We sell tools to goldsmiths' workshops and craft schools, and want our own hand-cranked bench rolling mill for sheet, square wire and half-round wire.
Please design it for 2,000 a year.

1. It rolls annealed gold, silver and copper. It takes a 6 mm ingot down to 0.2 mm sheet, up to 55 mm wide.
2. It makes at least six sizes of square wire, from 1 mm or finer to at least 3.5 mm across the flats, and half-round wire from 2.5 to 10 mm wide.
3. The rated pass takes 0.2 mm off a 30 mm wide silver strip, with no more than 100 N at the hand.
4. Nothing may break when a user leans on the crank with 150 N and the stock is jammed.
5. One control sets both ends of the gap together, by 0.4 to 0.6 mm a turn. The user can reset the ends parallel to within 0.03 mm.
6. Work must come out bright after years of daily use in a dusty workshop. Upkeep is an oil can, without dismantling.
7. The foot fits a space of 140 by 90 mm and takes M8 bolts from under the bench. Parts above may overhang it.
8. The bench ends 35 mm beyond the foot. The crank swings past that end, within a radius of 250 mm.
9. The whole mill weighs no more than 12 kg, so that one person can carry it to a class.
10. Any drive between the crank and the rolls is covered on all sides.
11. Factory cost should stay under 250 euros.
12. We have a general engineering works with turning, milling, grinding, gear cutting, presses, sheet metal, welding and painting. Foundries, forges, moulders, heat treaters, platers, spring makers and stockists are within a day's drive.

## Design

**What a pass asks of the hand and the frame**

The rated pass sets the forces, and the roll diameter sets the pass. With 43 mm rolls the strip touches over √(21.5 × 0.2) = 2.07 mm. At about 240 MPa the rolls are pushed apart by 30 × 2.07 × 240 = 15 kN. Turning both rolls takes 2 × 15 kN × 1.04 mm = 31 N m for the metal. Oiled necks of 22 mm add about 25 N m at a friction of 0.075. I design for 56 N m.

Rolls of 60 mm would raise the force to 17.6 kN and the torque to about 72 N m. Their barrels alone would add 2 kg. Rolls of 30 mm leave no steel between the bearings: the lower bush needs 14 mm above its axis and the upper block 16 mm below its own. So I take 43 mm.

The strip won't always lie in the middle. At the end of the barrel it puts 15 × 89/112 = 11.9 kN on one neck, and that load sizes the bearings, screws and plates.

**Where the three kinds of work go**

The barrel is 96 mm long. It has 65.5 mm of flat and seven 90° grooves, 1 to 6 mm wide. Two facing grooves make a square on its corner, so the wire measures 0.7 to 4.2 mm across the flats.

Half-round grooves could go on the same barrel. Even with the flat cut to 55 mm, eight grooves up to 10 mm would bring the barrel and two 15 mm plates to about 160 mm, and the foot has 140. I put them on short rollers outside the left plate, where they can also be exchanged. One roller has six grooves, 2 to 4.5 mm wide. A spare has one of 7.5 mm and one of 10 mm, which with the land between them take 18.5 of its 27 mm. Both work against a plain roller.

I allow 6 kN at the rollers' middle. It acts 23.5 mm outside the middle of the left bearing, which gives 141 N m, or 136 MPa in the 21.9 mm neck. A 10 mm groove worked as hard as the 4.5 mm one would more than double that, so the spare's two grooves get lighter passes. Held to 6 kN, the 10 mm groove takes only (4.5/10)², or a fifth, of the 4.5 mm groove's reduction in a pass, so how well it fills has to be tried.

**Getting 56 N m from one arm**

A crank straight on the roll could have a throw of about 238 mm within the 250 mm sweep. It would need 235 N. One gear stage is enough: a 10-tooth pinion and a 39-tooth wheel, module 1.5, with a 215 mm throw. The hand gives 56/(3.9 × 0.215) = 67 N, or about 74 N with a tenth lost on the way.

A jammed crank at 150 N puts 32 N m on the shaft and 4.3 kN on a pinion tooth. Pinion and wheel are therefore case-hardened 16MnCr5. The pinion's middle is 32 mm from the middle of the right plate's bush, so a bracket carries a third bearing just beyond it and keeps the teeth square to each other.

**Keeping the upper roll driven at 6 mm**

The upper roll must turn at the lower one's speed while its axis moves. Ordinary gears on 43 mm centres with 20 teeth overlap by only 4.3 mm and part before the ingot fits. A train with floating idlers would hold its mesh, but adds gears and links, and cost.

I use ten deep involute teeth, 54 mm over the tips. At 6 mm opening one row is in contact for only 0.65 of a pitch. Each gear therefore has two rows, half a pitch apart, which together give 1.29. At the 7 mm stop they still give 1.01. The price is play between the rolls, which I estimate at up to 19° fully open.

**Holding and setting the gap**

Each plate closes the rolling force within itself. The upper neck runs in a bronze block that slides in a window, under an M10 screw. The steel over the window is 24.5 mm high, with 5 mm of its thickness left beside the thread. As a freely supported beam it sees 11.9 kN × 32/4 = 95 N m over 500 mm³, or 190 MPa. Bright drawn C45 yields at 490. With the same strip jammed at 150 N, the force at most doubles, and the stress with it, to about 380 MPa. Grey iron held to 60 MPa would need 44 mm there, so the frame is cut from flat bar and not cast.

The screw's 8 mm tip would press the bronze with about 275 MPa. A hardened 12 mm pad brings that down to about 115. Springs under the blocks lift the roll and take up the thread's slack. Fully open they still give 29 N, against about 19 N of weight.

The screw's pitch is 1.5 mm, so the control needs a 3 : 1 reduction. A stem pinion meshing directly with the screws' gears would need gears 84 mm across, and would turn the screws against the hand. Two idlers bring those gears down to 54 mm and make clockwise close the gap. The train sits on a bridge that rides on the screws' collars, so it stays in mesh throughout the travel.

To set the rolls parallel, the user lifts off one gear and turns its screw alone. The gear has 54 teeth on a square, and a quarter turn is 13.5 teeth, so it goes back on in steps of 1/108 turn, or 0.014 mm.

**Making 2,000 a year**

- **Rolls:** 100Cr6 bar, bought toughened, then turned, induction hardened to about 60 HRC, ground and polished. The threaded ends stay soft.
- **Outboard rollers:** the same steel, broached, hardened and ground.
- **Plates, base, bridge and bracket:** sawn flat bar, milled and drilled. The plates' bearing seats are bored in one set-up.
- **Gears:** hobbed, except the coupling gears. Their teeth are too deep for a hob, so an end mill cuts one row from each side, with a groove between.
- **Crank:** sand-cast ductile iron, since a pattern costs little at this volume.
- **Cover and guard:** folded 1.2 mm sheet.
- **Window shutter:** flat 0.8 mm sheet, punched.
- **Roll bushes and blocks:** phosphor bronze. Their flanges set the rolls' end float at 0.15 mm, so I hold them to ±0.03 mm.
- **Bought:** shaft bushes, keys, dowels, screws, nuts, washers and oil plugs.

**Order of assembly**

Bushes, springs, blocks and pads go into the plates. Both rolls go into the left plate, then the right plate slides over the necks and the shutter is screwed to it. The tie bar joins the plates, and the stand drops onto the base's dowels and is screwed from below. The input shaft enters from the right. The coupling gears go on as a meshed pair, followed by the wheel, the bracket, the cover with its oil plugs, and the crank. The gap screws run in and the bridge drops onto them with its train. The adjuster gears go on once the rolls are parallel, and the outboard rollers last.

**Check against the brief**

1. Ingot and sheet: met for room, with a gap from 0 to 7 mm and a flat of 65.5 mm. Even 0.2 mm sheet at the full 55 mm, in lighter passes, is to be tested.
2. Square wire: met, with seven sizes from 0.7 to 4.2 mm. Half-round: met for sizes, with eight from 2 to 10 mm. How well the 10 mm groove fills in its light passes is to be tested.
3. Hand force: met by calculation at about 74 N, to be tested. With dry necks it could pass 150 N.
4. Jammed crank: to be tested. The coupling gears are the hardest-worked pieces. The lower roll gets 32 × 3.9 = 126 N m. With 6 mm stock, half of that puts 3.1 kN on one coupling tooth, 6.4 mm wide and 5.3 mm thick at its root, or roughly 600 MPa. If the upper roll took it all, the tooth would yield. So the split has to be worked out before release, and the gears made wider or harder if it calls for that. Wide, thin sheet can press harder than the rated strip, so its force on the plates and screws in a jam must be calculated too.
5. Gap control: met at 0.5 mm a turn. Parallel setting is met in 0.014 mm steps; how well it holds over the full travel is to be tested.
6. Bright work over years: to be tested. Oiling the bearings is met: the upper necks have a hole in each block, the lower ones a passage from each plate's rear edge, and the shaft's bushes need none. The drive gears are greased at assembly. Renewing that grease would mean taking off the crank and the cover, so the cover's rear wall has two plugged 8 mm holes, one above the coupling gears and one above the wheel. The oil can's spout reaches in there, which meets the need for the gears too, though some oil may seep from the cover's seams.
7. Foot: met at 127 by 75 mm, with four M8 holes.
8. Crank: met. It starts 45.5 mm beyond the foot and sweeps 227 mm.
9. Mass: met at 9.6 kg.
10. Covered drive: met. A five-sided cover closes against the plate. The plate's window alone would leave openings of up to about 10 by 13 mm beside the pad and 12 by 13 mm beside the spring, and fingers could get in there. So a 0.8 mm shutter closes the right plate's window on the gears' side. It lies flush in the plate, 0.5 mm from the gears, and has a slot in which the neck rises. The block covers that slot at every gap, but for 3 mm when fully open. The block's oil hole is reached from the rolls' side. On the hand-turned adjuster, the two outer meshes stay open so that the gears can be lifted off.
11. Cost: not costed. Pieces, bought parts and assembly must be priced before release. Flat-bar frame, single gear stage and bought standard parts serve it.

Some trade-offs remain. Only springs hold the upper roll up, so wire in the outboard rollers tips it until the barrels' far ends meet. That opens the rollers by 23.5/104, over a fifth of the set gap, so half-round wire is rolled with the barrels shut or within 1 mm of it. The adjuster's gears are soft, and the gap is set with no stock in the rolls. Past full opening nothing stops the screws from being wound right out; that stays open until a stop is added.

design.py (build123d, millimetres) builds the pieces and their assembly, and ends with product, the parts list, where each made piece names the folder of its shop programs. Its other words: bodies: what moves as one, the first standing still; joins: how the copies of a body hold; joints: a tree, each at 0 in the pose drawn; stops: copies that meet at the end of a range; couples: gears, screws, belts and cables; followers: pushed along until they touch; springs: their two ends; order: each copy with the way it comes from, and how far; show: about six seconds of the product at work; stands: false if it is held, hung or bolted down; mounted: what a wall, door or bench holds; beside: lies by the product; edge: stands at a table's edge; yearly: how many are made in a year; spec: the ratings, loads, sizes and flows of such a product; tolerances: datums, sizes and fits that matter, by piece. Part 1 of 2:

FILE: design.py
"""Hand-cranked combination rolling mill for jewellers."""
from math import acos, cos, pi, radians, sin, sqrt, tan

from build123d import *

EDGE = 0.5  # chamfer on turned ends
PLAY = 0.06  # running fits, off the shaft
SLIP = 0.03  # keyed and square seats, off the shaft
TIGHT = 0.06  # on a pressed bush; its bore is larger by as much, and closes to size in the plate
FLOAT = 0.2  # end play
CENTRE_D = 8  # 60 degree centres for turning and grinding
PITCH = {3: 0.5, 4: 0.7, 5: 0.8, 6: 1, 8: 1.25, 10: 1.5}  # ISO metric coarse
CLEARANCE = {3: 3.4, 4: 4.5, 6: 6.6}  # ISO 273 holes

# Frame
WIDTH, DEPTH, BASE_T = 127, 75, 12
PLATE_T, PLATE_H = 15, 150
PLATE_X = (WIDTH - PLATE_T) / 2
INNER_X, TOP_Z = WIDTH / 2 - PLATE_T, BASE_T + PLATE_H
SCREW, SCREW_DEPTH = 6, 13  # the thread in the frame and in the shafts' ends
BENCH_X, BENCH_Y, BENCH_THREAD = 40, 30, 8  # for M8 bolts from under the bench
FOOT_Y, FOOT_SINK_D, FOOT_SINK = 26, 11, 6.5  # screws from below
DOWEL_D, DOWEL_L, DOWEL_OUT, DOWEL_Y = 6, 16, 6, 16  # ISO 2338 pins locate the plates on the base, and the bracket on its plate
DOWEL_FIT, DOWEL_REAM, DOWEL_DRILL = 0.02, 7.5, 9  # tight in a through hole, and as loose in a blind one
TIE_D, TIE_Y, TIE_Z = 13, 24, 149
TABLE_STEP, TABLE_SINK = 19.5, 9  # holes for a feed table, level on both plates, above and below the lower roll
TABLE_THREAD, TABLE_TAP = 5, 11

# Rolls
ROLL_D, BARREL = 43, 96
ROLL_FLOAT, FLANGE_BAND = 0.15, 0.03  # end play of the ground barrels, and plus or minus on each flange that sets it
NECK_D, NECK_END = 22, WIDTH / 2 + 0.5
STUB_D = 19
V_WIDTHS, V_START, V_LAND, V_ROOT = (1, 1.5, 2, 3, 4, 5, 6), 18, 0.8, 0.25
ROLLER_W, ROLLER_LAND = 27, 1
ROLLER_SINK_D, ROLLER_SINK = 26, 2  # takes the end washer
ROLLER_X = NECK_END + ROLLER_SINK  # the shoulder keeps a roller off the plate, either way round
WIRE_GROOVES = [(w, 0.3 * w) for w in (2, 2.5, 3, 3.5, 4, 4.5)]  # width, depth
SPARE_GROOVES = [(7.5, 1.8), (10, 2.4)]
SPARE_AT, SPARE_TURN = (-137, -31, ROLL_D / 2), -2
KEY, KEY_SINK, KEY_RISE, KEYWAY_R = 6, 3.5, 2.8, 0.5  # DIN 6885 keys, 6 x 6
ROLLER_KEY, UPPER_KEY, LOWER_KEY = 16, 14, 30  # from each stub's end; the rollers' keyways stop well short of the shoulder
OPENING = 7

# Drive: module, teeth, profile shift, backlash
PINION, WHEEL = (1.5, 10, 0.4, 0.06), (1.5, 39, 0.1, 0.06)
# The coupling gears have two rows of deep involute teeth, half a pitch apart, so that one row or the other drives at any opening
COUPLING_TEETH, COUPLING_D, COUPLING_ROOT_D, COUPLING_BACKLASH = 10, 54, 31, 0.15
COUPLING_PRESSURE = radians(17.5)  # with the rolls closed
COUPLING_BASE_R = ROLL_D / 2 * cos(COUPLING_PRESSURE)
COUPLING_W, COUPLING_GROOVE, COUPLING_GROOVE_D, COUPLING_GROOVE_R = 15, 2.15, 30, 1
WHEEL_W, WHEEL_HUB, WHEEL_HUB_D = 16, 1, 30
GEARS_END = NECK_END + COUPLING_W + WHEEL_HUB + WHEEL_W
SHAFT_D, SHAFT_Z = 16, 24
SHAFT_NECK_D, SHAFT_NECK_R, HOB_ROOM = 12.4, 20, 13  # the neck sweeps up under the hob's path
SHAFT_END_D, SHAFT_FLOAT = 12, 0.4  # the journal beyond the pinion, and the end play
CRANK_SQUARE, CRANK_THREAD, CRANK_TAP = 10, 5, 11
LOWER_Z = SHAFT_Z + PINION[0] * ((PINION[1] + WHEEL[1]) / 2 + PINION[2] + WHEEL[2])
UPPER_Z = LOWER_Z + ROLL_D

# Bearings
BUSH_D, BUSH_FLANGE_D, SHAFT_BUSH_D, PINION_BUSH_D = 28, 32, 20, 14
RECESS, PROUD = 3, INNER_X - (BARREL + ROLL_FLOAT) / 2  # the flanges lie in the plates' inner faces, and stand proud of them
OIL_WAY_D, OIL_CUP_D, OIL_FALL = 4, 7, 8  # from each plate's rear edge, so many degrees downhill, through the lower roll's bush
OIL_WAY_Z = LOWER_Z + DEPTH / 2 * tan(radians(OIL_FALL))
WINDOW_W, RECESS_W, WINDOW_R, GUIDE_PLAY = 32, 38, 5.5, 0.1
BLOCK_UP, BLOCK_DOWN, BLOCK_FLANGE_W, OIL_D, OIL_Y = 20, 16, 37, 2.5, 9
PAD_D, PAD_H, PAD_SEAT_D, PAD_SINK = 12, 8, 12.2, 2
PAD_TOP = UPPER_Z + BLOCK_UP - PAD_SINK + PAD_H
WINDOW_LOW, WINDOW_TOP = UPPER_Z - BLOCK_DOWN - 6, PAD_TOP + OPENING
SHUTTER_T, SHUTTER_LOW, SHUTTER_H, SHUTTER_SLOT = 0.8, 79, 59, 24  # let into the right plate's outer face, it keeps fingers from the gears
SHUTTER_SCREW_Y, SHUTTER_SCREW_Z = 26, 131  # heads clear of the coupling gears; the cover's posts hold the lower end
BLOCK_END = PLATE_T - SHUTTER_T - 0.1  # the blocks stop short of the shutter
SPRING_D, SPRING_WIRE, SPRING_FREE, SPRING_COILS = 8, 1, 25, 8
POCKET_D, POCKET = 8.5, 4
SPRING_Z = WINDOW_LOW - POCKET
SPRING_FITTED = UPPER_Z - BLOCK_DOWN + POCKET - SPRING_Z

# The bracket that carries the input shaft beyond its pinion
BRACKET_W, BRACKET_H, BRACKET_LOW, BRACKET_WEB = 70, 25, 14.5, 8
BRACKET_L = GEARS_END + 0.5 + BRACKET_WEB - WIDTH / 2
PINION_ROOM, WHEEL_ROOM = 22, 64
BRACKET_SCREWS = [(s * 18, 28) for s in (-1, 1)]  # y, z
BRACKET_DOWELS = [(s * 29.5, 34) for s in (-1, 1)]

# Gear cover
SHEET, BEND_R, SEAM = 1.2, 1.2, 0.4  # folded, with seams and reliefs at the corners
COVER_X, COVER_W, COVER_LOW, COVER_HOLE = 106.5, 42.5, 12.5, 14
COVER_H = TOP_Z - COVER_LOW
COVER_OIL, COVER_OIL_D = [(71.5, 138), (90, 98)], 8  # x, z in the rear wall: above the coupling gears' groove, and above the wheel
OIL_PLUG_D, OIL_PLUG_H, OIL_PLUG_L = 11, 2.5, 4
POST_Y, POST_Z = 28, 86.5
POST_AF, POST_THREAD, POST_STUD, POST_TAP, POST_L = 7, 4, 7, 8.5, COVER_X - SHEET - WIDTH / 2

# Crank and grip; x counts from the hub's inner face
CRANK_X, THROW = 109, 215
HUB_D, HUB_W, WEB_D, WEB_X = 38, 20.5, 44, (14.5, 19.5)
ARM_W, ARM_BEND, ARM_X, TIP_X = 26, 40, 31, (21.5, 31.5)
RIB_W, LUG_W, LUG_R, SEAT_D = 20, 12, 23.5, 17
BOSS_D, BOSS_X = 24, 39
DRAFT, CAST_STOCK, ARM_R, BLEND_R = 1.5, 2, 1.2, 3.5
GRIP_L, GRIP_DS, GRIP_R = 68.5, (17, 19.5, 21), 2.5
GRIP_BORE, GRIP_SINK_D, GRIP_SINK = 10.2, 13, 1.5
SPINDLE_D, SPINDLE_THREAD, SPINDLE_IN, SPINDLE_OUT = 10, 8, 14, 8.5
SPINDLE_COLLAR_D, SPINDLE_COLLAR_H, SPINDLE_SEAT_D = 16, 3, 16.5  # sunk in the crank's boss, it takes the bending off the thread
SPINDLE_AF, SPINDLE_FLATS = 8, 6  # for a spanner
SPINDLE_L = GRIP_L - GRIP_SINK + 2 * FLOAT

# Gap adjuster: module, teeth, profile shift, backlash. The idlers lie under the guard
STEM_PINION, IDLER, ADJUSTER = (1, 18, 0, 0.1), (1, 20, 0, 0.1), (1, 54, 0, 0.1)
IDLER_X = IDLER[0] * (STEM_PINION[1] + IDLER[1]) / 2
GEAR_T = 10
GEAR_SQUARE, GEAR_THREAD, GEAR_TAP = 7, 4, 9
BRIDGE_L, BRIDGE_W, BRIDGE_T, BRIDGE_Z = 143, 35, 6, 173.5
BRIDGE_TOP = BRIDGE_Z + BRIDGE_T
JOURNAL_D, STEM_JOURNAL_D, SPIGOT_D = 10, 12, 7
BRIDGE_PLAY = 0.3  # on the gap screws, which lean a little in their threads
GAP_THREAD, GAP_COLLAR_D, GAP_COLLAR_H = 10, 13, 3.5
DOG_D, DOG_L = 8, 3
STUD_HEAD_D, STUD_HEAD_H, STUD_TAIL, STUD_SLOT = 14, 2, 13.5, (2, 1.2)
STEM_TAIL, STEM_TEETH, STEM_FLARE, STEM_WAIST, STEM_HEAD, STEM_H = 20, 13, 17, 39, 42.5, 62.5
STEM_D, STEM_FOOT_D, STEM_WAIST_D, STEM_THREAD = 20, 15.4, 13, 8
BAR_D, BAR_L, BAR_Z = 8, 85, (STEM_HEAD + STEM_H) / 2
BAR_SEAT, BAR_TIGHT = 16, 0.03  # pressed into the stem
GUARD_L, GUARD_H, GUARD_TOP, GUARD_HOLE, GUARD_PLAY = 48.5, 22, 193.5, 24, 0.5
GUARD_W = BRIDGE_W + 2 * SHEET + GUARD_PLAY
GUARD_SCREW_X, GUARD_THREAD, GUARD_TAP = 10, 3, 6.5  # screws from behind
GUARD_SCREW_Z = GUARD_TOP - BRIDGE_Z - BRIDGE_T / 2

UP = (Align.CENTER, Align.CENTER, Align.MIN)


# Features
def outline(plane, corners):
    """A corner is (u, v), or (u, v, chamfer); a negative chamfer is a radius."""
    with BuildSketch(plane) as sketch:
        Polygon(*[corner[:2] for corner in corners], align=None)
        for u, v, size in (corner for corner in corners if len(corner) == 3):
            vertex = sketch.vertices().sort_by_distance((u, v, 0))[0]
            chamfer(vertex, size) if size > 0 else fillet(vertex, -size)
    return sketch.sketch


def half_section(*corners):
    """Of a turned piece, by diameter and z."""
    return outline(Plane.XZ, [(d / 2, *rest) for d, *rest in corners])


def is_corner(part, edge):
    first, second = (face.normal_at(edge @ 0.5) for face in part.faces() if edge in face.edges())
    return first.get_angle(second) > 30


def threaded_end(d, shoulder, tip):
    """Corners of a male thread from its shoulder to its tip, with a relief for the threading tool."""
    way, pitch = (1 if tip > shoulder else -1), PITCH[d]
    core = d - 1.5 * pitch
    return [(core, shoulder, -0.5), (core, shoulder + way * 1.2 * pitch), (d, shoulder + way * 2.6 * pitch), (d, tip, 0.7 * pitch), (0, tip)]


def grinding_relief(d, shoulder, way, radius):
    """Corners of the groove between a shoulder and a ground seat."""
    return [(d - 0.5, shoulder, -radius), (d - 0.5, shoulder + way * 1.5), (d, shoulder + way * 2.5)]


def blind_hole(d, depth, core, drilled):
    """From z = 0 down, with the drilled hole beyond it."""
    with BuildPart() as hole:
        revolve(half_section((0, 0), (d, 0), (d, -depth), (core, -depth), (core, -drilled), (0, -drilled - 0.3 * core)), Axis.Z)
    return hole.part


def tapped(d, depth):
    return blind_hole(d, depth, d - PITCH[d], depth + 3 * PITCH[d])


def dowel_hole():
    return blind_hole(DOWEL_D + DOWEL_FIT, DOWEL_REAM, DOWEL_D - 0.2, DOWEL_DRILL)


def tip_d(module, teeth, shift, backlash):
    return module * (teeth + 2 + 2 * shift)


def tooth_gaps(module, teeth, shift, backlash):
    """Involute gaps at 20 degrees, with a tooth on +x."""
    pressure, pitch = radians(20), module * teeth / 2
    base, root, out = pitch * cos(pressure), pitch + module * (shift - 1.25), pitch + module * (shift + 1.1)

    def flank(r):
        roll = acos(min(base / r, 1))
        turn = (module * (pi / 2 - 2 * shift * tan(pressure)) + backlash) / (2 * pitch) + tan(roll) - roll - tan(pressure) + pressure
        return r * cos(turn), r * sin(turn)

    start = base if base > root + module / 2 else root
    with BuildSketch() as gap:
        with BuildLine():
            side = Spline(*[flank(start + (out - start) * (k / 5) ** 1.5) for k in range(6)])
            if start > root:
                Line(flank(root), flank(base))
            Line(side @ 1, (out + module, 0))
            mirror(about=Plane.XZ)
            ThreePointArc(flank(root), (root, 0), (flank(root)[0], -flank(root)[1]))
        make_face()
        fillet(gap.vertices().sort_by_distance((0, 0, 0))[:2], 0.42 * module)
    with BuildSketch() as gaps:
        with PolarLocations(0, teeth, 180 / teeth):
            add(gap.sketch)
    return gaps.sketch


def hub_keyway():
    with BuildSketch() as keyway:
        RectangleRounded(STUB_D / 2 + KEY_RISE, KEY, KEYWAY_R, align=(Align.MIN, Align.CENTER))
    return keyway.sketch


def square_drive(flats):
    """What is milled off a shaft's end to leave a square."""
    with BuildSketch() as waste:
        Circle(flats)
        Rectangle(flats - SLIP, flats - SLIP, mode=Mode.SUBTRACT)
    return waste.sketch


def channel(width, height):
    """The section of a folded U, its back on the x axis."""
    with BuildSketch() as sketch:
        RectangleRounded(width, 2 * height + 10, BEND_R + SHEET, align=(Align.CENTER, Align.MIN))
        offset(amount=-SHEET, mode=Mode.SUBTRACT)
        Rectangle(width, height, align=(Align.CENTER, Align.MIN), mode=Mode.INTERSECT)
    return sketch.sketch


# Frame
def make_base():
    with BuildPart() as base:
        Box(WIDTH, DEPTH, BASE_T, align=UP)
        with GridLocations(2 * BENCH_X, 2 * BENCH_Y, 2, 2):
            Hole(BENCH_THREAD / 2)
        with Locations(Rot(180, 0, 0)), GridLocations(2 * PLATE_X, 2 * FOOT_Y, 2, 2):
            CounterBoreHole(CLEARANCE[SCREW] / 2, FOOT_SINK_D / 2, FOOT_SINK)
        with GridLocations(2 * PLATE_X, 2 * DOWEL_Y, 2, 2):
            Hole((DOWEL_D - DOWEL_FIT) / 2)
    return base.part


def make_side_plate(side):
    """side: -1 on the left, 1 on the right. Heights count from the bench."""
    inner = Plane((-side * PLATE_T / 2, 0, 0), x_dir=(0, -side, 0), z_dir=(-side, 0, 0))
    with BuildPart() as plate:
        with Locations((0, 0, BASE_T)):
            Box(PLATE_T, DEPTH, PLATE_H, align=UP)
        for width, depth in (WINDOW_W, PLATE_T), (RECESS_W, RECESS):
            with BuildSketch(inner), Locations((0, (WINDOW_LOW + WINDOW_TOP) / 2)):
                RectangleRounded(width, WINDOW_TOP - WINDOW_LOW, WINDOW_R)
            extrude(amount=-depth, mode=Mode.SUBTRACT)
        with Locations(inner):
            with Locations((0, LOWER_Z)):
                CounterBoreHole(BUSH_D / 2, BUSH_FLANGE_D / 2 + FLOAT, RECESS)
            with Locations((0, SHAFT_Z)):
                Hole(SHAFT_BUSH_D / 2)
            with Locations((-side * TIE_Y, TIE_Z)):
                Hole(CLEARANCE[SCREW] / 2)
        with Locations((0, 0, TOP_Z)):
            Hole(GAP_THREAD / 2, TOP_Z - WINDOW_TOP)
            Hole(POCKET_D / 2, TOP_Z - SPRING_Z)
        with Locations(*[Location((0, y, BASE_T), (180, 0, 0)) for y in (-FOOT_Y, FOOT_Y)]):
            add(tapped(SCREW, SCREW_DEPTH), mode=Mode.SUBTRACT)
        with Locations(*[Location((0, y, BASE_T), (180, 0, 0)) for y in (-DOWEL_Y, DOWEL_Y)]):
            add(dowel_hole(), mode=Mode.SUBTRACT)
        with Locations(Location((0, DEPTH / 2, OIL_WAY_Z), (OIL_FALL - 90, 0, 0))):
            CounterSinkHole(OIL_WAY_D / 2, OIL_CUP_D / 2, DEPTH / 2, 90)
        with Locations(*[Location((0, -DEPTH / 2, LOWER_Z + z), (90, 0, 0)) for z in (-TABLE_STEP, TABLE_STEP)]):
            add(tapped(TABLE_THREAD, TABLE_TAP), mode=Mode.SUBTRACT)
            CounterSinkHole(TABLE_THREAD / 2, TABLE_SINK / 2, 5, 90)
        if side > 0:
            with Locations((PLATE_T / 2, 0, SHUTTER_LOW)):
                Box(2 * SHUTTER_T, 2 * DEPTH, SHUTTER_H, align=UP, mode=Mode.SUBTRACT)
            with Locations(*[Location((PLATE_T / 2, y, SHUTTER_SCREW_Z), (0, 90, 0)) for y in (-SHUTTER_SCREW_Y, SHUTTER_SCREW_Y)]):
                add(tapped(GUARD_THREAD, GUARD_TAP), mode=Mode.SUBTRACT)
            with Locations(*[Location((PLATE_T / 2, y, POST_Z), (0, 90, 0)) for y in (-POST_Y, POST_Y)]):
                add(tapped(POST_THREAD, POST_TAP), mode=Mode.SUBTRACT)
            for d, places in (SCREW, BRACKET_SCREWS), (DOWEL_D - DOWEL_FIT, BRACKET_DOWELS):
                with Locations(Plane.YZ), Locations(*places):
                    Hole(d / 2)
    return plate.part


def make_left_plate():
    return make_side_plate(-1)


def make_right_plate():
    return make_side_plate(1)


def make_tie_bar():
    with BuildPart() as bar:
        revolve(half_section((0, 0), (TIE_D, 0), (TIE_D, INNER_X, EDGE), (0, INNER_X)), Axis.Z)
        with Locations((0, 0, INNER_X)):
            add(tapped(SCREW, SCREW_DEPTH), mode=Mode.SUBTRACT)
        mirror(about=Plane.XY)
    return bar.part


def make_gear_cover():
    """A tray that opens toward +z; x runs up the mill."""
    corner = BEND_R + SHEET
    with BuildPart() as cover:
        extrude(Plane.YZ * channel(DEPTH, COVER_W), COVER_H / 2, both=True)
        with GridLocations(COVER_H, 0, 2, 1):
            Box(2 * corner, DEPTH, 2 * corner, mode=Mode.SUBTRACT)
        extrude(Plane.XZ * channel(COVER_H, COVER_W), DEPTH / 2 - SHEET - SEAM, both=True)
        with GridLocations(COVER_H, DEPTH, 2, 2):
            Box(2 * corner, 2 * corner, 2 * corner, mode=Mode.SUBTRACT)
        with Locations((-COVER_LOW - COVER_H / 2, 0, SHEET)):
            with Locations((SHAFT_Z, 0)):
                Hole(COVER_HOLE / 2, SHEET)
            with Locations((POST_Z, -POST_Y), (POST_Z, POST_Y)):
                Hole(CLEARANCE[POST_THREAD] / 2, SHEET)
        with Locations(*[Location((z - COVER_LOW - COVER_H / 2, DEPTH / 2, COVER_X - x), (-90, 0, 0)) for x, z in COVER_OIL]):
            Hole(COVER_OIL_D / 2, SHEET)
    return cover.part


def make_window_shutter():
    """z = 0 is its outer face, flush with the right plate's; x runs along the mill's y, and y counts from the bench."""
    with BuildPart() as shutter:
        with BuildSketch():
            with Locations((0, SHUTTER_LOW + SHUTTER_H / 2)):
                Rectangle(DEPTH, SHUTTER_H - 2 * FLOAT)
            with Locations((0, UPPER_Z + OPENING / 2)):
                RectangleRounded(SHUTTER_SLOT, SHUTTER_SLOT + OPENING, NECK_D / 2, mode=Mode.SUBTRACT)
            for d, y, z in (POST_THREAD, POST_Y, POST_Z), (GUARD_THREAD, SHUTTER_SCREW_Y, SHUTTER_SCREW_Z):
                with Locations((-y, z), (y, z)):
                    Circle(CLEARANCE[d] / 2, mode=Mode.SUBTRACT)
        extrude(amount=-SHUTTER_T)
    return shutter.part


def make_cover_post():
    with BuildPart() as post:
        revolve(half_section((0, POST_L), (2 * POST_AF, POST_L), (2 * POST_AF, 0), *threaded_end(POST_THREAD, 0, -POST_STUD)), Axis.Z)
        with BuildSketch():
            RegularPolygon(POST_AF / 2, 6, major_radius=False)
        extrude(amount=POST_L, both=True, mode=Mode.INTERSECT)
        with Locations((0, 0, POST_L)):
            add(tapped(POST_THREAD, POST_TAP), mode=Mode.SUBTRACT)
    return post.part


# Rolls
def v_grooves():
    """Middle and width of each groove for square wire."""
    return [(V_START + sum(V_WIDTHS[:k]) + k * V_LAND + w / 2, w) for k, w in enumerate(V_WIDTHS)]


def roll_ends(gears_w):
    """Where each stub ends: just short of what it carries, so that the washer clamps."""
    return -(ROLLER_X + ROLLER_W - ROLLER_SINK - FLOAT), NECK_END + gears_w - FLOAT

def make_roll(gears_w, gears_key, barrel=BARREL):
    def journals(shoulder, end):
        """Neck and stub, each with a relief for the grinding wheel."""
        way, corners = (1 if end > 0 else -1), [(ROLL_D, barrel / 2, EDGE)]
        for d, start, stop, edge in (NECK_D - PLAY, barrel / 2, shoulder, 0.3), (STUB_D - SLIP, shoulder, abs(end), EDGE):
            corners += [*grinding_relief(d, start, 1, 0.8), (d, stop, edge)]
        return [(d, way * z, *edge) for d, z, *edge in corners] + [(0, end)]

    left, right = roll_ends(gears_w)
    grooves = [c for z, w in v_grooves() for c in ((ROLL_D, z - w / 2), (ROLL_D - w, z, -V_ROOT), (ROLL_D, z + w / 2))]
    with BuildPart() as roll:
        revolve(half_section(*reversed(journals(ROLLER_X, left)), *grooves, *journals(NECK_END, right)), Axis.Z)
        for end, way, key in (left, -1, ROLLER_KEY), (right, 1, gears_key):
            with Locations(Location((0, 0, end), (90 - 90 * way, 0, 0))):
                add(tapped(SCREW, SCREW_DEPTH), mode=Mode.SUBTRACT)
                CounterSinkHole(SCREW / 2, CENTRE_D / 2, 3, 60)
            with BuildSketch(Plane.YZ.offset(STUB_D / 2 - KEY_SINK)):
                SlotCenterPoint((0, end), (0, end - way * (key - KEY / 2)), KEY)
            extrude(amount=KEY, mode=Mode.SUBTRACT)
    return roll.part


def make_lower_roll():
    return make_roll(GEARS_END - NECK_END, LOWER_KEY)


def make_upper_roll():
    return make_roll(COUPLING_W, UPPER_KEY)


def round_grooves(sizes):
    """Middle, radius and depth of each groove for half-round wire; the row is centred on its roller."""
    widths = [w for w, depth in sizes]
    start = (ROLLER_W - sum(widths) - ROLLER_LAND * (len(sizes) - 1)) / 2
    return [(start + sum(widths[:k]) + k * ROLLER_LAND + w / 2, (w**2 / 4 + depth**2) / (2 * depth), depth) for k, (w, depth) in enumerate(sizes)]


def make_roller(sizes):
    with BuildPart() as roller:
        revolve(half_section((ROLLER_SINK_D, 0), (ROLL_D, 0, EDGE), (ROLL_D, ROLLER_W, EDGE), (STUB_D, ROLLER_W, EDGE),
                             (STUB_D, ROLLER_SINK, EDGE), (ROLLER_SINK_D, ROLLER_SINK, -0.6)), Axis.Z)
        for z, radius, depth in round_grooves(sizes):
            with Locations((0, 0, z)):
                Torus(ROLL_D / 2 - depth + radius, radius, mode=Mode.SUBTRACT)
        extrude(hub_keyway(), ROLLER_W, mode=Mode.SUBTRACT)
    return roller.part


def make_plain_roller():
    return make_roller([])


def make_wire_roller():
    return make_roller(WIRE_GROOVES)


def make_spare_roller():
    return make_roller(SPARE_GROOVES)


# Bearings
def make_roll_bush():
    """z = 0 is the plate's inner face."""
    with BuildPart() as bush:
        revolve(half_section((NECK_D + TIGHT, -PROUD, 0.8), (BUSH_FLANGE_D, -PROUD, 0.3), (BUSH_FLANGE_D, RECESS), (BUSH_D + TIGHT, RECESS),
                             (BUSH_D + TIGHT, PLATE_T, EDGE), (NECK_D + TIGHT, PLATE_T, 0.3)), Axis.Z)
        with Locations(Location((BUSH_D / 2, 0, PLATE_T / 2), (0, 90, 0))):
            CounterSinkHole(OIL_WAY_D / 2, OIL_WAY_D / 2 + EDGE, BUSH_D / 2, 90)
    return bush.part

def make_pinion_bracket():
    """z = 0 is its foot on the right plate; x runs along the mill's y, and y counts from the bench."""
    with BuildPart() as bracket:
        with Locations((0, BRACKET_LOW)):
            Box(BRACKET_W, BRACKET_H, BRACKET_L, align=(Align.CENTER, Align.MIN, Align.MIN))
        with BuildSketch():
            Rectangle(PINION_ROOM, LOWER_Z, align=(Align.CENTER, Align.MIN))
            with Locations((0, LOWER_Z)):
                Circle(WHEEL_ROOM / 2)
        extrude(amount=BRACKET_L - BRACKET_WEB, mode=Mode.SUBTRACT)
        with Locations((0, 0, BRACKET_L)):
            with Locations((0, SHAFT_Z)):
                CounterSinkHole(PINION_BUSH_D / 2, PINION_BUSH_D / 2 + 0.3, counter_sink_angle=90)
            with Locations(*BRACKET_SCREWS):
                CounterBoreHole(CLEARANCE[SCREW] / 2, FOOT_SINK_D / 2, FOOT_SINK)
        with Locations(*[Location(place, (180, 0, 0)) for place in BRACKET_DOWELS]):
            add(dowel_hole(), mode=Mode.SUBTRACT)
    return bracket.part


def make_bearing_block():
    """z = 0 is the plate's inner face, and -x is up."""
    with BuildPart() as block:
        for width, start, end in (BLOCK_FLANGE_W, -PROUD, RECESS), (WINDOW_W - GUIDE_PLAY, RECESS, BLOCK_END):
            with Locations((-BLOCK_UP, 0, start)):
                Box(BLOCK_UP + BLOCK_DOWN, width, end - start, align=(Align.MIN, Align.CENTER, Align.MIN))
        with Locations(Location((0, 0, -PROUD), (180, 0, 0))):
            CounterSinkHole(NECK_D / 2, NECK_D / 2 + 0.8, counter_sink_angle=90)
        with Locations(Location((-BLOCK_UP, 0, PLATE_T / 2), (0, -90, 0))):
            Hole(PAD_SEAT_D / 2, PAD_SINK)
            with Locations((0, OIL_Y)):
                Hole(OIL_D / 2, BLOCK_UP)
        with Locations(Location((BLOCK_DOWN, 0, PLATE_T / 2), (0, 90, 0))):
            Hole(POCKET_D / 2, POCKET)
    return block.part


def make_pressure_pad():
    with BuildPart() as pad:
        revolve(half_section((0, 0), (PAD_D, 0, 0.3), (PAD_D, PAD_H, 0.3), (0, PAD_H)), Axis.Z)
    return pad.part


def make_spring():
    with BuildPart() as spring:
        Cylinder(SPRING_D / 2, SPRING_FITTED, align=UP)
        Hole(SPRING_D / 2 - SPRING_WIRE)
    return spring.part


# Drive
COLLAR_X = (WIDTH + SHAFT_FLOAT) / 2
SHAFT_ENDS = -COLLAR_X, CRANK_X + HUB_W - FLOAT
PINION_ENDS = GEARS_END - WHEEL_W - 0.5, GEARS_END


def input_shaft_blank():
    (left, right), (start, stop), tip, journal = SHAFT_ENDS, PINION_ENDS, tip_d(*PINION), SHAFT_D - PLAY
    with BuildPart() as blank:
        revolve(half_section((0, left), (journal, left, EDGE), *reversed(grinding_relief(journal, COLLAR_X, -1, 0.6)), (tip, COLLAR_X), (tip, start - HOB_ROOM),
                             (SHAFT_NECK_D, start - HOB_ROOM / 2, -SHAFT_NECK_R), (SHAFT_NECK_D, start), (tip, start), (tip, stop, EDGE),
                             (SHAFT_END_D - PLAY, stop), (SHAFT_END_D - PLAY, right, EDGE), (0, right)), Axis.Z)
        with Locations(Location((0, 0, left), (180, 0, 0))):
            add(tapped(SCREW, SCREW_DEPTH), mode=Mode.SUBTRACT)
            CounterSinkHole(SCREW / 2, CENTRE_D / 2, 3, 60)
        with Locations((0, 0, right)):
            add(tapped(CRANK_THREAD, CRANK_TAP), mode=Mode.SUBTRACT)
    return blank.part


def make_input_shaft():
    start, stop = PINION_ENDS
    with BuildPart() as shaft:
        add(input_shaft_blank())
        extrude(Plane.XY.offset(start) * tooth_gaps(*PINION), stop - start, mode=Mode.SUBTRACT)
        extrude(Plane.XY.offset(CRANK_X) * square_drive(CRANK_SQUARE), HUB_W, mode=Mode.SUBTRACT)
    return shaft.part


def make_reduction_wheel():
    tip, width = tip_d(*WHEEL), WHEEL_HUB + WHEEL_W
    with BuildPart() as wheel:
        revolve(half_section((STUB_D, 0, EDGE), (WHEEL_HUB_D, 0), (WHEEL_HUB_D, WHEEL_HUB), (tip, WHEEL_HUB, EDGE), (tip, width, EDGE), (STUB_D, width, 0.3)), Axis.Z)
        extrude(hub_keyway(), width, mode=Mode.SUBTRACT)
        extrude(tooth_gaps(*WHEEL), width, mode=Mode.SUBTRACT)
    return wheel.part


def coupling_flank(roll, stand_off=0):
    """The involute beside a gap on +x, unwound by roll (radians) from the base circle; stand_off moves it into the gap."""
    turn = pi / (2 * COUPLING_TEETH) + COUPLING_BACKLASH / ROLL_D - tan(COUPLING_PRESSURE) + COUPLING_PRESSURE + roll
    line = COUPLING_BASE_R * roll + stand_off
    return COUPLING_BASE_R * cos(turn) + line * sin(turn), COUPLING_BASE_R * sin(turn) - line * cos(turn)


def coupling_rolls(steps):
    """From where the mate's tip clears the flank to just beyond its own tip."""
    start, end = 0.1, tan(acos(COUPLING_BASE_R / (COUPLING_D / 2 + EDGE)))
    return [start + (end - start) * k / steps for k in range(steps + 1)]


def coupling_blank():
    with BuildPart() as blank:
        revolve(half_section((STUB_D, 0, EDGE), (COUPLING_D, 0, 0.3), (COUPLING_D, COUPLING_W, 0.3), (STUB_D, COUPLING_W, EDGE)), Axis.Z)
    return blank.part


def make_coupling_gear():
    involute = [coupling_flank(roll) for roll in coupling_rolls(10)]
    side = involute[0][1]
    root = COUPLING_ROOT_D / 2 + side
    with BuildPart() as gear:
        add(coupling_blank())
        with BuildSketch(Plane.XZ), Locations((COUPLING_GROOVE_D, COUPLING_W / 2)):
            RectangleRounded(COUPLING_GROOVE_D, COUPLING_GROOVE, COUPLING_GROOVE_R)
        revolve(axis=Axis.Z, mode=Mode.SUBTRACT)
        with BuildSketch(mode=Mode.PRIVATE) as gap:
            with BuildLine():
                Line((root, side), involute[0])
                Spline(*involute)
                Line(involute[-1], (COUPLING_D, 0))
                mirror(about=Plane.XZ)
                ThreePointArc((root, side), (COUPLING_ROOT_D / 2, 0), (root, -side))
            make_face()
        for z, turn in (0, 180 / COUPLING_TEETH), (COUPLING_W / 2, 0):
            with BuildSketch(Plane.XY.offset(z)), PolarLocations(0, COUPLING_TEETH, turn):
                add(gap.sketch)
            extrude(amount=COUPLING_W / 2, mode=Mode.SUBTRACT)
        extrude(hub_keyway(), COUPLING_W, mode=Mode.SUBTRACT)
    return gear.part


def crank_casting():
    """The arm points to +z. The mould parts at y = 0; the hub's two faces and the grip's boss carry stock."""
    def drafted(*side_view):
        return extrude(outline(Plane.XZ, side_view), WEB_D / 2 + 1, both=True, taper=DRAFT, mode=Mode.PRIVATE)

    def end_view(*discs, waist=0):
        """Wraps discs (diameter, z), each with the next."""
        with BuildSketch(Plane.YZ.offset(-2 * CAST_STOCK)) as sketch:
            with Locations((0, discs[0][1])):
                Circle(discs[0][0] / 2)
            for (d1, z1), (d2, z2) in zip(discs, discs[1:]):
                lean = (d1 - d2) / 2 / (z2 - z1)
                Polygon(*[(s * d / 2 * sqrt(1 - lean**2), z + d / 2 * lean) for s, d, z in ((1, d1, z1), (1, d2, z2), (-1, d2, z2), (-1, d1, z1))], align=None)
                with Locations((0, z2)):
                    Circle(d2 / 2)
            if waist:
                fillet(sketch.vertices().filter_by_position(Axis.Y, ARM_BEND, ARM_BEND + ARM_W / 4), waist)
        return extrude(sketch.sketch, 2 * BOSS_X, mode=Mode.PRIVATE)

    low, high, (web_in, web_out), (tip_in, tip_out) = -WEB_D, THROW + BOSS_D, WEB_X, TIP_X
    arm = drafted((web_in, low), (web_out, low), (web_out, HUB_D / 2, -12), (ARM_X, ARM_BEND, -25), (tip_out, high),
                  (tip_in, high), (tip_in, THROW - BOSS_D / 2, -200), (web_in, ARM_BEND, -200))
    hub = drafted((-CAST_STOCK, low), (web_out - 2, low), (web_out - 2, ARM_BEND + 2), (-CAST_STOCK, HUB_D / 2 - CAST_STOCK))
    lug = drafted((-CAST_STOCK, -LUG_R, -BLEND_R), (web_in + 1, -LUG_R, -ARM_R), (web_in + 1, 0), (-CAST_STOCK, 0))
    seat = drafted((web_in + 2, low), (HUB_W + CAST_STOCK, low), (HUB_W + CAST_STOCK, ARM_BEND), (web_in + 2, ARM_BEND))
    boss = drafted((tip_in + 3, 0), (BOSS_X + CAST_STOCK, 0), (BOSS_X + CAST_STOCK, high), (tip_in + 3, high))
    blend = half_section((0, tip_in + 3), (BOSS_D + 8, tip_in + 3), (BOSS_D + 8, tip_out - 0.5), (BOSS_D - 0.2, tip_out - 0.5, -BLEND_R),
                         (BOSS_D - 0.2, BOSS_X), (0, BOSS_X))
    with BuildPart() as casting:
        add(arm & end_view((WEB_D, 0), (ARM_W, ARM_BEND), (BOSS_D, THROW), waist=60))
        fillet([e for e in casting.edges() if is_corner(casting.part, e)], ARM_R)
        add(hub & end_view((HUB_D, 0), (RIB_W, ARM_BEND)))
        add(lug & end_view((LUG_W, 0), (LUG_W, low)))
        add(seat & end_view((SEAT_D, 0)))
        fillet(casting.edges(Select.NEW), 2)
        add(boss & end_view((BOSS_D, THROW)))
        add(Location((0, 0, THROW), (0, 90, 0)) * revolve(blend, Axis.Z, mode=Mode.PRIVATE) & end_view((BOSS_D - 2, THROW - BOSS_D), (BOSS_D - 2, THROW)))
    return casting.part


def make_crank():
    with BuildPart() as crank:
        add(crank_casting())
        split(bisect_by=Plane.YZ)
        split(bisect_by=Plane.YZ.offset(BOSS_X), keep=Keep.BOTTOM)
        with BuildSketch(Plane.YZ.offset(HUB_W)):
            Circle(SEAT_D / 2 + 1)
        extrude(amount=2 * CAST_STOCK, mode=Mode.SUBTRACT)
        with BuildSketch(Plane.YZ):
            Rectangle(CRANK_SQUARE, CRANK_SQUARE)
        extrude(amount=BOSS_X, mode=Mode.SUBTRACT)
        with Locations(Location((BOSS_X, 0, THROW), (0, 90, 0))):
            CounterBoreHole(SPINDLE_THREAD / 2, SPINDLE_SEAT_D / 2, SPINDLE_COLLAR_H)
    return crank.part


def make_grip_spindle():
    """z = 0 is the collar's outer face, flush with the crank's boss."""
    seat = -SPINDLE_COLLAR_H
    with BuildPart() as spindle:
        revolve(half_section(*reversed(threaded_end(SPINDLE_THREAD, seat, seat - SPINDLE_IN)), (SPINDLE_COLLAR_D, seat, 0.3),
                             (SPINDLE_COLLAR_D, 0), (SPINDLE_D, 0, -0.45), (SPINDLE_D, SPINDLE_L),
                             *threaded_end(SCREW, SPINDLE_L, SPINDLE_L + SPINDLE_OUT)), Axis.Z)
        with Locations((0, 0, SPINDLE_L - SPINDLE_FLATS)), GridLocations(0, SPINDLE_AF + SPINDLE_D, 1, 2):
            Box(SPINDLE_D, SPINDLE_D, SPINDLE_FLATS, align=UP, mode=Mode.SUBTRACT)
    return spindle.part


def grip_moulding():
    small, middle, large = (d / 2 for d in GRIP_DS)
    with BuildPart() as grip:
        with BuildSketch(Plane.XZ) as sketch:
            with BuildLine():
                ThreePointArc((small, 0), (middle, GRIP_L / 2), (large, GRIP_L))
                Polyline((large, GRIP_L), (GRIP_SINK_D / 2, GRIP_L), (GRIP_SINK_D / 2, GRIP_L - GRIP_SINK), (0, GRIP_L - GRIP_SINK), (0, 0), (small, 0))
            make_face()
            fillet(sketch.vertices().sort_by_distance((large, GRIP_L, 0))[0], GRIP_R)
        revolve(axis=Axis.Z)
    return grip.part


def make_grip():
    with BuildPart() as grip:
        add(grip_moulding())
        Hole(GRIP_BORE / 2)
    return grip.part


# Gap adjuster
def make_gap_screw():
    """z = 0 is the collar's top, on which the bridge rides."""
    tip, seat = PAD_TOP - BRIDGE_Z, BRIDGE_T + FLOAT
    top, journal = seat + GEAR_T - FLOAT, JOURNAL_D - BRIDGE_PLAY
    relief = threaded_end(GAP_THREAD, -GAP_COLLAR_H, tip)[:3]
    with BuildPart() as screw:
        revolve(half_section((0, tip), (DOG_D, tip, 0.3), (DOG_D, tip + DOG_L), (GAP_THREAD, tip + DOG_L + 1), *reversed(relief),
                             (GAP_COLLAR_D, -GAP_COLLAR_H, EDGE), (GAP_COLLAR_D, 0), (journal, 0), (journal, top, EDGE), (0, top)), Axis.Z)
        extrude(Plane.XY.offset(seat) * square_drive(GEAR_SQUARE), GEAR_T, mode=Mode.SUBTRACT)
        with Locations((0, 0, top)):
            add(tapped(GEAR_THREAD, GEAR_TAP), mode=Mode.SUBTRACT)
    return screw.part


def make_adjuster_gear():
    tip = tip_d(*ADJUSTER)
    with BuildPart() as gear:
        revolve(half_section((0, 0), (tip, 0, 0.8), (tip, GEAR_T, 0.8), (0, GEAR_T)), Axis.Z)
        Box(GEAR_SQUARE, GEAR_SQUARE, GEAR_T, align=UP, mode=Mode.SUBTRACT)
        extrude(tooth_gaps(*ADJUSTER), GEAR_T, mode=Mode.SUBTRACT)
    return gear.part


def make_idler():
    tip = tip_d(*IDLER)
    with BuildPart() as idler:
        revolve(half_section((JOURNAL_D, 0, EDGE), (tip, 0, EDGE), (tip, GEAR_T, EDGE), (JOURNAL_D, GEAR_T, EDGE)), Axis.Z)
        extrude(tooth_gaps(*IDLER), GEAR_T, mode=Mode.SUBTRACT)
    return idler.part


def make_idler_stud():
    """z = 0 is the bridge's top."""
    under, spigot = GEAR_T + FLOAT, -BRIDGE_T / 2
    with BuildPart() as stud:
        revolve(half_section((0, under + STUD_HEAD_H), (STUD_HEAD_D, under + STUD_HEAD_H, 0.3), (STUD_HEAD_D, under), (JOURNAL_D - PLAY, under),
                             (JOURNAL_D - PLAY, 0), (SPIGOT_D - SLIP, 0), (SPIGOT_D - SLIP, spigot), *threaded_end(SCREW, spigot, -STUD_TAIL)), Axis.Z)
        with Locations((0, 0, under + STUD_HEAD_H)):
            Box(STUD_SLOT[0], 2 * STUD_HEAD_D, 2 * STUD_SLOT[1], mode=Mode.SUBTRACT)  # for a screwdriver
    return stud.part


def make_bridge():
    with BuildPart() as bridge:
        Box(BRIDGE_L, BRIDGE_W, BRIDGE_T, align=UP)
        with GridLocations(2 * IDLER_X, 0, 2, 1):
            Hole(SPIGOT_D / 2)
        with GridLocations(2 * PLATE_X, 0, 2, 1):
            Hole(JOURNAL_D / 2)
        Hole(STEM_JOURNAL_D / 2)
        with Locations(*[Location((x, BRIDGE_W / 2, BRIDGE_T / 2), (-90, 0, 0)) for x in (-GUARD_SCREW_X, GUARD_SCREW_X)]):
            add(tapped(GUARD_THREAD, GUARD_TAP), mode=Mode.SUBTRACT)
    return bridge.part


def make_stem():
    """z = 0 is the bridge's top. The pinion's teeth run out in the flare."""
    under, journal = -BRIDGE_T - FLOAT, STEM_JOURNAL_D - PLAY
    with BuildPart() as stem:
        revolve(half_section((0, STEM_H), (STEM_D, STEM_H, EDGE), (STEM_D, STEM_HEAD), (STEM_WAIST_D, STEM_WAIST), (STEM_FOOT_D, STEM_FLARE),
                             (STEM_D, STEM_TEETH), (STEM_D, 0, EDGE), (journal, 0), (journal, under), *threaded_end(STEM_THREAD, under, -STEM_TAIL)), Axis.Z)
        extrude(tooth_gaps(*STEM_PINION), STEM_FLARE, mode=Mode.SUBTRACT)
        with Locations(Location((0, 0, BAR_Z), (0, 90, 0))):
            Hole(BAR_D / 2)
    return stem.part


def make_cross_bar():
    with BuildPart() as bar:
        Cylinder((BAR_D - SLIP) / 2, BAR_L)
        chamfer(bar.edges().filter_by(GeomType.CIRCLE), EDGE)
        Cylinder((BAR_D + BAR_TIGHT) / 2, BAR_SEAT)
    return bar.part

def make_guard():
    """Lies on its back; the leg at -y is screwed to the bridge."""
    with BuildPart() as guard:
        extrude(Plane.YZ * channel(GUARD_W, GUARD_H), GUARD_L / 2, both=True)
        Hole(GUARD_HOLE / 2)
        with Locations(*[Location((x, -GUARD_W / 2, GUARD_SCREW_Z), (90, 0, 0)) for x in (-GUARD_SCREW_X, GUARD_SCREW_X)]):
            Hole(CLEARANCE[GUARD_THREAD] / 2, SHEET)
    return guard.part


# Bought parts
CAP = {5: (8.5, 5, 4), 6: (10, 6, 5)}  # ISO 4762: head diameter, height, key
BUTTON = {6: (10.5, 3.3, 4)}  # ISO 7380
PAN = {3: (5.6, 2.4, 2.8), 4: (8, 3.1, 4)}  # ISO 7045: head diameter, height, recess
NUT = {6: (10, 5.2), 8: (13, 6.8)}  # ISO 4032: across flats, height
WASHER_4, WASHER_6, WASHER_8 = (4.3, 9, 0.8), (6.4, 12, 1.6), (8.4, 16, 1.6)  # ISO 7089: bore, outside, thickness
CRANK_WASHER, SHAFT_WASHER, END_WASHER = (5.3, 15, 1.2), (6.4, 18, 1.6), (6.6, 22, 2)  # DIN 9021, ISO 7094


def make_screw(kind, d, length):
    head, height, drive = kind[d]
    edge = 0.5 if kind is CAP else -0.85 * height if kind is BUTTON else -0.55 * height
    with BuildPart() as screw:
        revolve(half_section((0, height), (head, height, edge), (head, 0), (d, 0), (d, -length, 0.1 * d), (0, -length)), Axis.Z)
        with BuildSketch(Plane.XY.offset(height)):
            if kind is PAN:
                Rectangle(drive, drive / 5)
                Rectangle(drive / 5, drive)
            else:
                RegularPolygon(drive / 2, 6, major_radius=False)
        extrude(amount=-0.55 * height, mode=Mode.SUBTRACT)
    return screw.part


def make_nut(d):
    flats, height = NUT[d]
    with BuildPart() as nut:
        revolve(half_section((d, 0), (1.2 * flats, 0, 0.1 * flats), (1.2 * flats, height, 0.1 * flats), (d, height)), Axis.Z)
        with BuildSketch():
            RegularPolygon(flats / 2, 6, major_radius=False)
        extrude(amount=height, mode=Mode.INTERSECT)
    return nut.part


def make_washer(bore, outside, thickness):
    with BuildPart() as washer:
        Cylinder(outside / 2, thickness, align=UP)
        Hole(bore / 2)
    return washer.part


def make_bush(bore, outside, length):
    with BuildPart() as bush:
        revolve(half_section((bore, 0, 0.3), (outside, 0, 0.3), (outside, length, 0.3), (bore, length, 0.3)), Axis.Z)
    return bush.part


def make_oil_plug():
    """z = 0 is the cover's outer face."""
    with BuildPart() as plug:
        revolve(half_section((0, OIL_PLUG_H), (OIL_PLUG_D, OIL_PLUG_H, EDGE), (OIL_PLUG_D, 0), (COVER_OIL_D, 0),
                             (COVER_OIL_D, -OIL_PLUG_L, EDGE), (0, -OIL_PLUG_L)), Axis.Z)
    return plug.part


def make_dowel():
    with BuildPart() as dowel:
        Cylinder(DOWEL_D / 2, DOWEL_L, align=UP)
        chamfer(dowel.edges().filter_by(GeomType.CIRCLE), DOWEL_D / 10)
    return dowel.part


def make_key(length):
    """One end is round. Lies in the keyway of a stub that points to +z, and ends with it at z = 0."""
    with BuildPart() as key:
        with BuildSketch(Plane.YZ.offset(STUB_D / 2 - KEY_SINK)), Locations((0, KEY / 2 - length)):
            Circle(KEY / 2)
            Rectangle(KEY, length - KEY / 2, align=(Align.CENTER, Align.MIN))
        extrude(amount=KEY)
        chamfer(key.faces().sort_by(Axis.X)[-1].edges(), 0.3)
    return key.part


def outward(side, x, y, z):
    """A place at x from the middle on that side, with the piece's z pointing outward and its x down."""
    return Location((side * x, y, z), (0, 90, 0)) * Rot(90 - 90 * side, 0, 0)


if __name__ == "__main__":
    SIDES, FLIP = (-1, 1), Rot(180, 0, 0)
    mesh = 180 / WHEEL[1]  # half a tooth
    shaft = outward(1, 0, 0, SHAFT_Z)
    lower = outward(1, 0, 0, LOWER_Z) * Rot(0, 0, mesh)
    upper = outward(1, 0, 0, UPPER_Z) * Rot(0, 0, 180 / COUPLING_TEETH - mesh)
    bracket = Plane.YZ.offset(WIDTH / 2).location
    grip = outward(1, CRANK_X + BOSS_X, 0, SHAFT_Z + THROW)
    roller_seats = [roll * FLIP * Pos(0, 0, ROLLER_X + ROLLER_W - ROLLER_SINK) for roll in (lower, upper)]
    end_seats = [*roller_seats, lower * Pos(0, 0, GEARS_END), upper * Pos(0, 0, NECK_END + COUPLING_W)]
    shaft_end, crank_end = shaft * Pos(0, 0, SHAFT_ENDS[0]) * FLIP, shaft * Pos(0, 0, CRANK_X + HUB_W)
    gear_seats = [Pos(s * PLATE_X, 0, BRIDGE_TOP + FLOAT) for s in SIDES]
    stem_end = Pos(0, 0, BRIDGE_Z - FLOAT) * FLIP
    assembly = Compound(children=[
        Location() * make_base(),  # Base-1

        Pos(-PLATE_X, 0, 0) * make_left_plate(),  # Left plate-1
        Pos(PLATE_X, 0, 0) * make_right_plate(),  # Right plate-1
        *[Pos(s * PLATE_X, t * FOOT_Y, FOOT_SINK) * FLIP * make_screw(CAP, 6, 16) for s in SIDES for t in SIDES],  # Base screw
        *[Pos(s * PLATE_X, t * DOWEL_Y, BASE_T + DOWEL_OUT) * FLIP * make_dowel() for s in SIDES for t in SIDES],  # Base dowel
        outward(1, 0, TIE_Y, TIE_Z) * make_tie_bar(),  # Tie bar-1
        *[outward(s, WIDTH / 2, TIE_Y, TIE_Z) * make_screw(CAP, 6, 25) for s in SIDES],  # Tie screw
        *[outward(s, INNER_X, 0, LOWER_Z) * Rot(0, 0, s * (90 + OIL_FALL)) * make_roll_bush() for s in SIDES],  # Roll bush
        *[outward(s, INNER_X, 0, SHAFT_Z) * make_bush(SHAFT_D, SHAFT_BUSH_D, PLATE_T) for s in SIDES],  # Shaft bush
        *[outward(s, INNER_X, 0, UPPER_Z) * make_bearing_block() for s in SIDES],  # Bearing block
        *[Pos(s * PLATE_X, 0, PAD_TOP - PAD_H) * make_pressure_pad() for s in SIDES],  # Pressure pad
        *[Pos(s * PLATE_X, 0, SPRING_Z) * make_spring() for s in SIDES],  # Spring
        lower * make_lower_roll(),  # Lower roll-1
        upper * make_upper_roll(),  # Upper roll-1
        lower * Pos(0, 0, -ROLLER_X - ROLLER_W) * make_wire_roller(),  # Wire roller-1
        upper * Pos(0, 0, -ROLLER_X - ROLLER_W) * make_plain_roller(),  # Plain roller-1
        Pos(SPARE_AT) * Rot(0, 0, SPARE_TURN) * Rot(0, 90, 0) * Rot(0, 0, -90) * make_spare_roller(),  # Spare roller-1
        *[seat * Pos(0, 0, -FLOAT) * make_key(ROLLER_KEY) for seat in roller_seats],  # Roller key
        lower * Pos(0, 0, GEARS_END - FLOAT) * make_key(LOWER_KEY),  # Wheel key-1
        upper * Pos(0, 0, NECK_END + COUPLING_W - FLOAT) * make_key(UPPER_KEY),  # Gear key-1
        *[roll * Pos(0, 0, NECK_END) * make_coupling_gear() for roll in (lower, upper)],  # Coupling gear
        lower * Pos(0, 0, NECK_END + COUPLING_W) * make_reduction_wheel(),  # Reduction wheel-1
        *[seat * make_washer(*END_WASHER) for seat in end_seats],  # End washer
        *[seat * Pos(0, 0, END_WASHER[2]) * make_screw(BUTTON, 6, 12) for seat in end_seats],  # End screw
        shaft * make_input_shaft(),  # Input shaft-1
        shaft_end * make_washer(*SHAFT_WASHER),  # Shaft washer-1
        shaft_end * Pos(0, 0, SHAFT_WASHER[2]) * make_screw(BUTTON, 6, 12),  # End screw-5
        bracket * make_pinion_bracket(),  # Pinion bracket-1
        bracket * Pos(0, SHAFT_Z, BRACKET_L - BRACKET_WEB) * make_bush(SHAFT_END_D, PINION_BUSH_D, BRACKET_WEB),  # Pinion bush-1
        *[bracket * Pos(*place, DOWEL_OUT) * FLIP * make_dowel() for place in BRACKET_DOWELS],  # Bracket dowel
        *[bracket * Pos(*place, BRACKET_L - FOOT_SINK) * make_screw(CAP, 6, 45) for place in BRACKET_SCREWS],  # Bracket screw
        *[outward(1, WIDTH / 2, s * POST_Y, POST_Z) * make_cover_post() for s in SIDES],  # Cover post
        Location((COVER_X, 0, COVER_LOW + COVER_H / 2), (0, -90, 0)) * make_gear_cover(),  # Gear cover-1
        *[Location((x, DEPTH / 2, z), (-90, 0, 0)) * make_oil_plug() for x, z in COVER_OIL],  # Oil plug
        bracket * make_window_shutter(),  # Window shutter-1
        *[outward(1, WIDTH / 2, s * SHUTTER_SCREW_Y, SHUTTER_SCREW_Z) * make_screw(PAN, 3, 6) for s in SIDES],  # Shutter screw
        *[outward(1, COVER_X, s * POST_Y, POST_Z) * make_screw(PAN, 4, 8) for s in SIDES],  # Cover screw
        Pos(CRANK_X, 0, SHAFT_Z) * make_crank(),  # Crank-1
        crank_end * make_washer(*CRANK_WASHER),  # Crank washer-1
        crank_end * Pos(0, 0, CRANK_WASHER[2]) * make_screw(CAP, 5, 10),  # Crank screw-1
        grip * make_grip_spindle(),  # Grip spindle-1
        grip * Pos(0, 0, FLOAT) * make_grip(),  # Grip-1
        grip * Pos(0, 0, SPINDLE_L) * make_washer(*WASHER_6),  # Grip washer-1
        grip * Pos(0, 0, SPINDLE_L + WASHER_6[2]) * make_nut(6),  # Grip nut-1
        *[Pos(s * PLATE_X, 0, BRIDGE_Z) * make_gap_screw() for s in SIDES],  # Gap screw
        *[seat * make_adjuster_gear() for seat in gear_seats],  # Adjuster gear
        *[seat * Pos(0, 0, GEAR_T) * make_washer(*WASHER_4) for seat in gear_seats],  # Gear washer
        *[seat * Pos(0, 0, GEAR_T + WASHER_4[2]) * make_screw(PAN, 4, 8) for seat in gear_seats],  # Gear screw
        Pos(0, 0, BRIDGE_Z) * make_bridge(),  # Bridge-1
        *[Location((s * IDLER_X, 0, BRIDGE_TOP), 180 / IDLER[1]) * make_idler() for s in SIDES],  # Idler
        *[Pos(s * IDLER_X, 0, BRIDGE_TOP) * make_idler_stud() for s in SIDES],  # Idler stud
        *[Pos(s * IDLER_X, 0, BRIDGE_Z) * FLIP * make_nut(6) for s in SIDES],  # Idler nut
        Pos(0, -GUARD_PLAY / 2, GUARD_TOP) * FLIP * make_guard(),  # Guard-1
        *[Location((s * GUARD_SCREW_X, BRIDGE_W / 2 + SHEET, BRIDGE_Z + BRIDGE_T / 2), (-90, 0, 0)) * make_screw(PAN, 3, 6) for s in SIDES],  # Guard screw
        Pos(0, 0, BRIDGE_TOP) * make_stem(),  # Stem-1
        outward(1, 0, 0, BRIDGE_TOP + BAR_Z) * make_cross_bar(),  # Cross bar-1
        stem_end * make_washer(*WASHER_8),  # Stem washer-1
        stem_end * Pos(0, 0, WASHER_8[2]) * make_nut(8),  # Stem nut-1
    ])

BLUE, BLACK = "#4594cb paint", "blackened steel"
MILD, FREE, CARBON = "mild steel S235", "free-cutting steel 11SMnPb30", "steel C45"
ALLOY, CASE, ROLL_STEEL, BRONZE = "alloy steel 42CrMo4", "case-hardening steel 16MnCr5", "bearing steel 100Cr6", "phosphor bronze"
LEFT, RIGHT, FRONT, REAR, ABOVE, BELOW = [-1, 0, 0], [1, 0, 0], [0, -1, 0], [0, 1, 0], [0, 0, 1], [0, 0, -1]
SCREW_TURN = 360 * OPENING / PITCH[GAP_THREAD]
HANDLE_TURN = SCREW_TURN * ADJUSTER[1] / STEM_PINION[1]
ROLL_FORCE, ROLL_TORQUE = 15000, 56  # N and N m, for a 30 mm strip reduced by 0.2 mm
WIRE_FORCE = 6000  # N, for 4.5 mm half-round wire reduced by 0.5 mm


def made(name, material, finish, **more):
    return {name: {"folder": name.lower().replace(" ", "_"), "material": material, "finish": finish, **more}}


def thread(male, d, start, end):
    return {"male": male, "d": d, "pitch": PITCH[d], "from": start, "to": end}


GAP_NUT = thread(False, GAP_THREAD, [0, 0, TOP_Z], [0, 0, WINDOW_TOP])
BASE_PINS, BRACKET_PINS = [f"Base dowel-{n}" for n in (1, 2, 3, 4)], ["Bracket dowel-1", "Bracket dowel-2"]
POST_NUTS = [thread(False, POST_THREAD, [PLATE_T / 2 - SHUTTER_T, y, POST_Z], [PLATE_T / 2 - POST_TAP, y, POST_Z]) for y in (-POST_Y, POST_Y)]


def bought(name, size, finish="zinc steel", material="steel"):
    return {name: {"bought": size, "finish": finish, "material": material}}
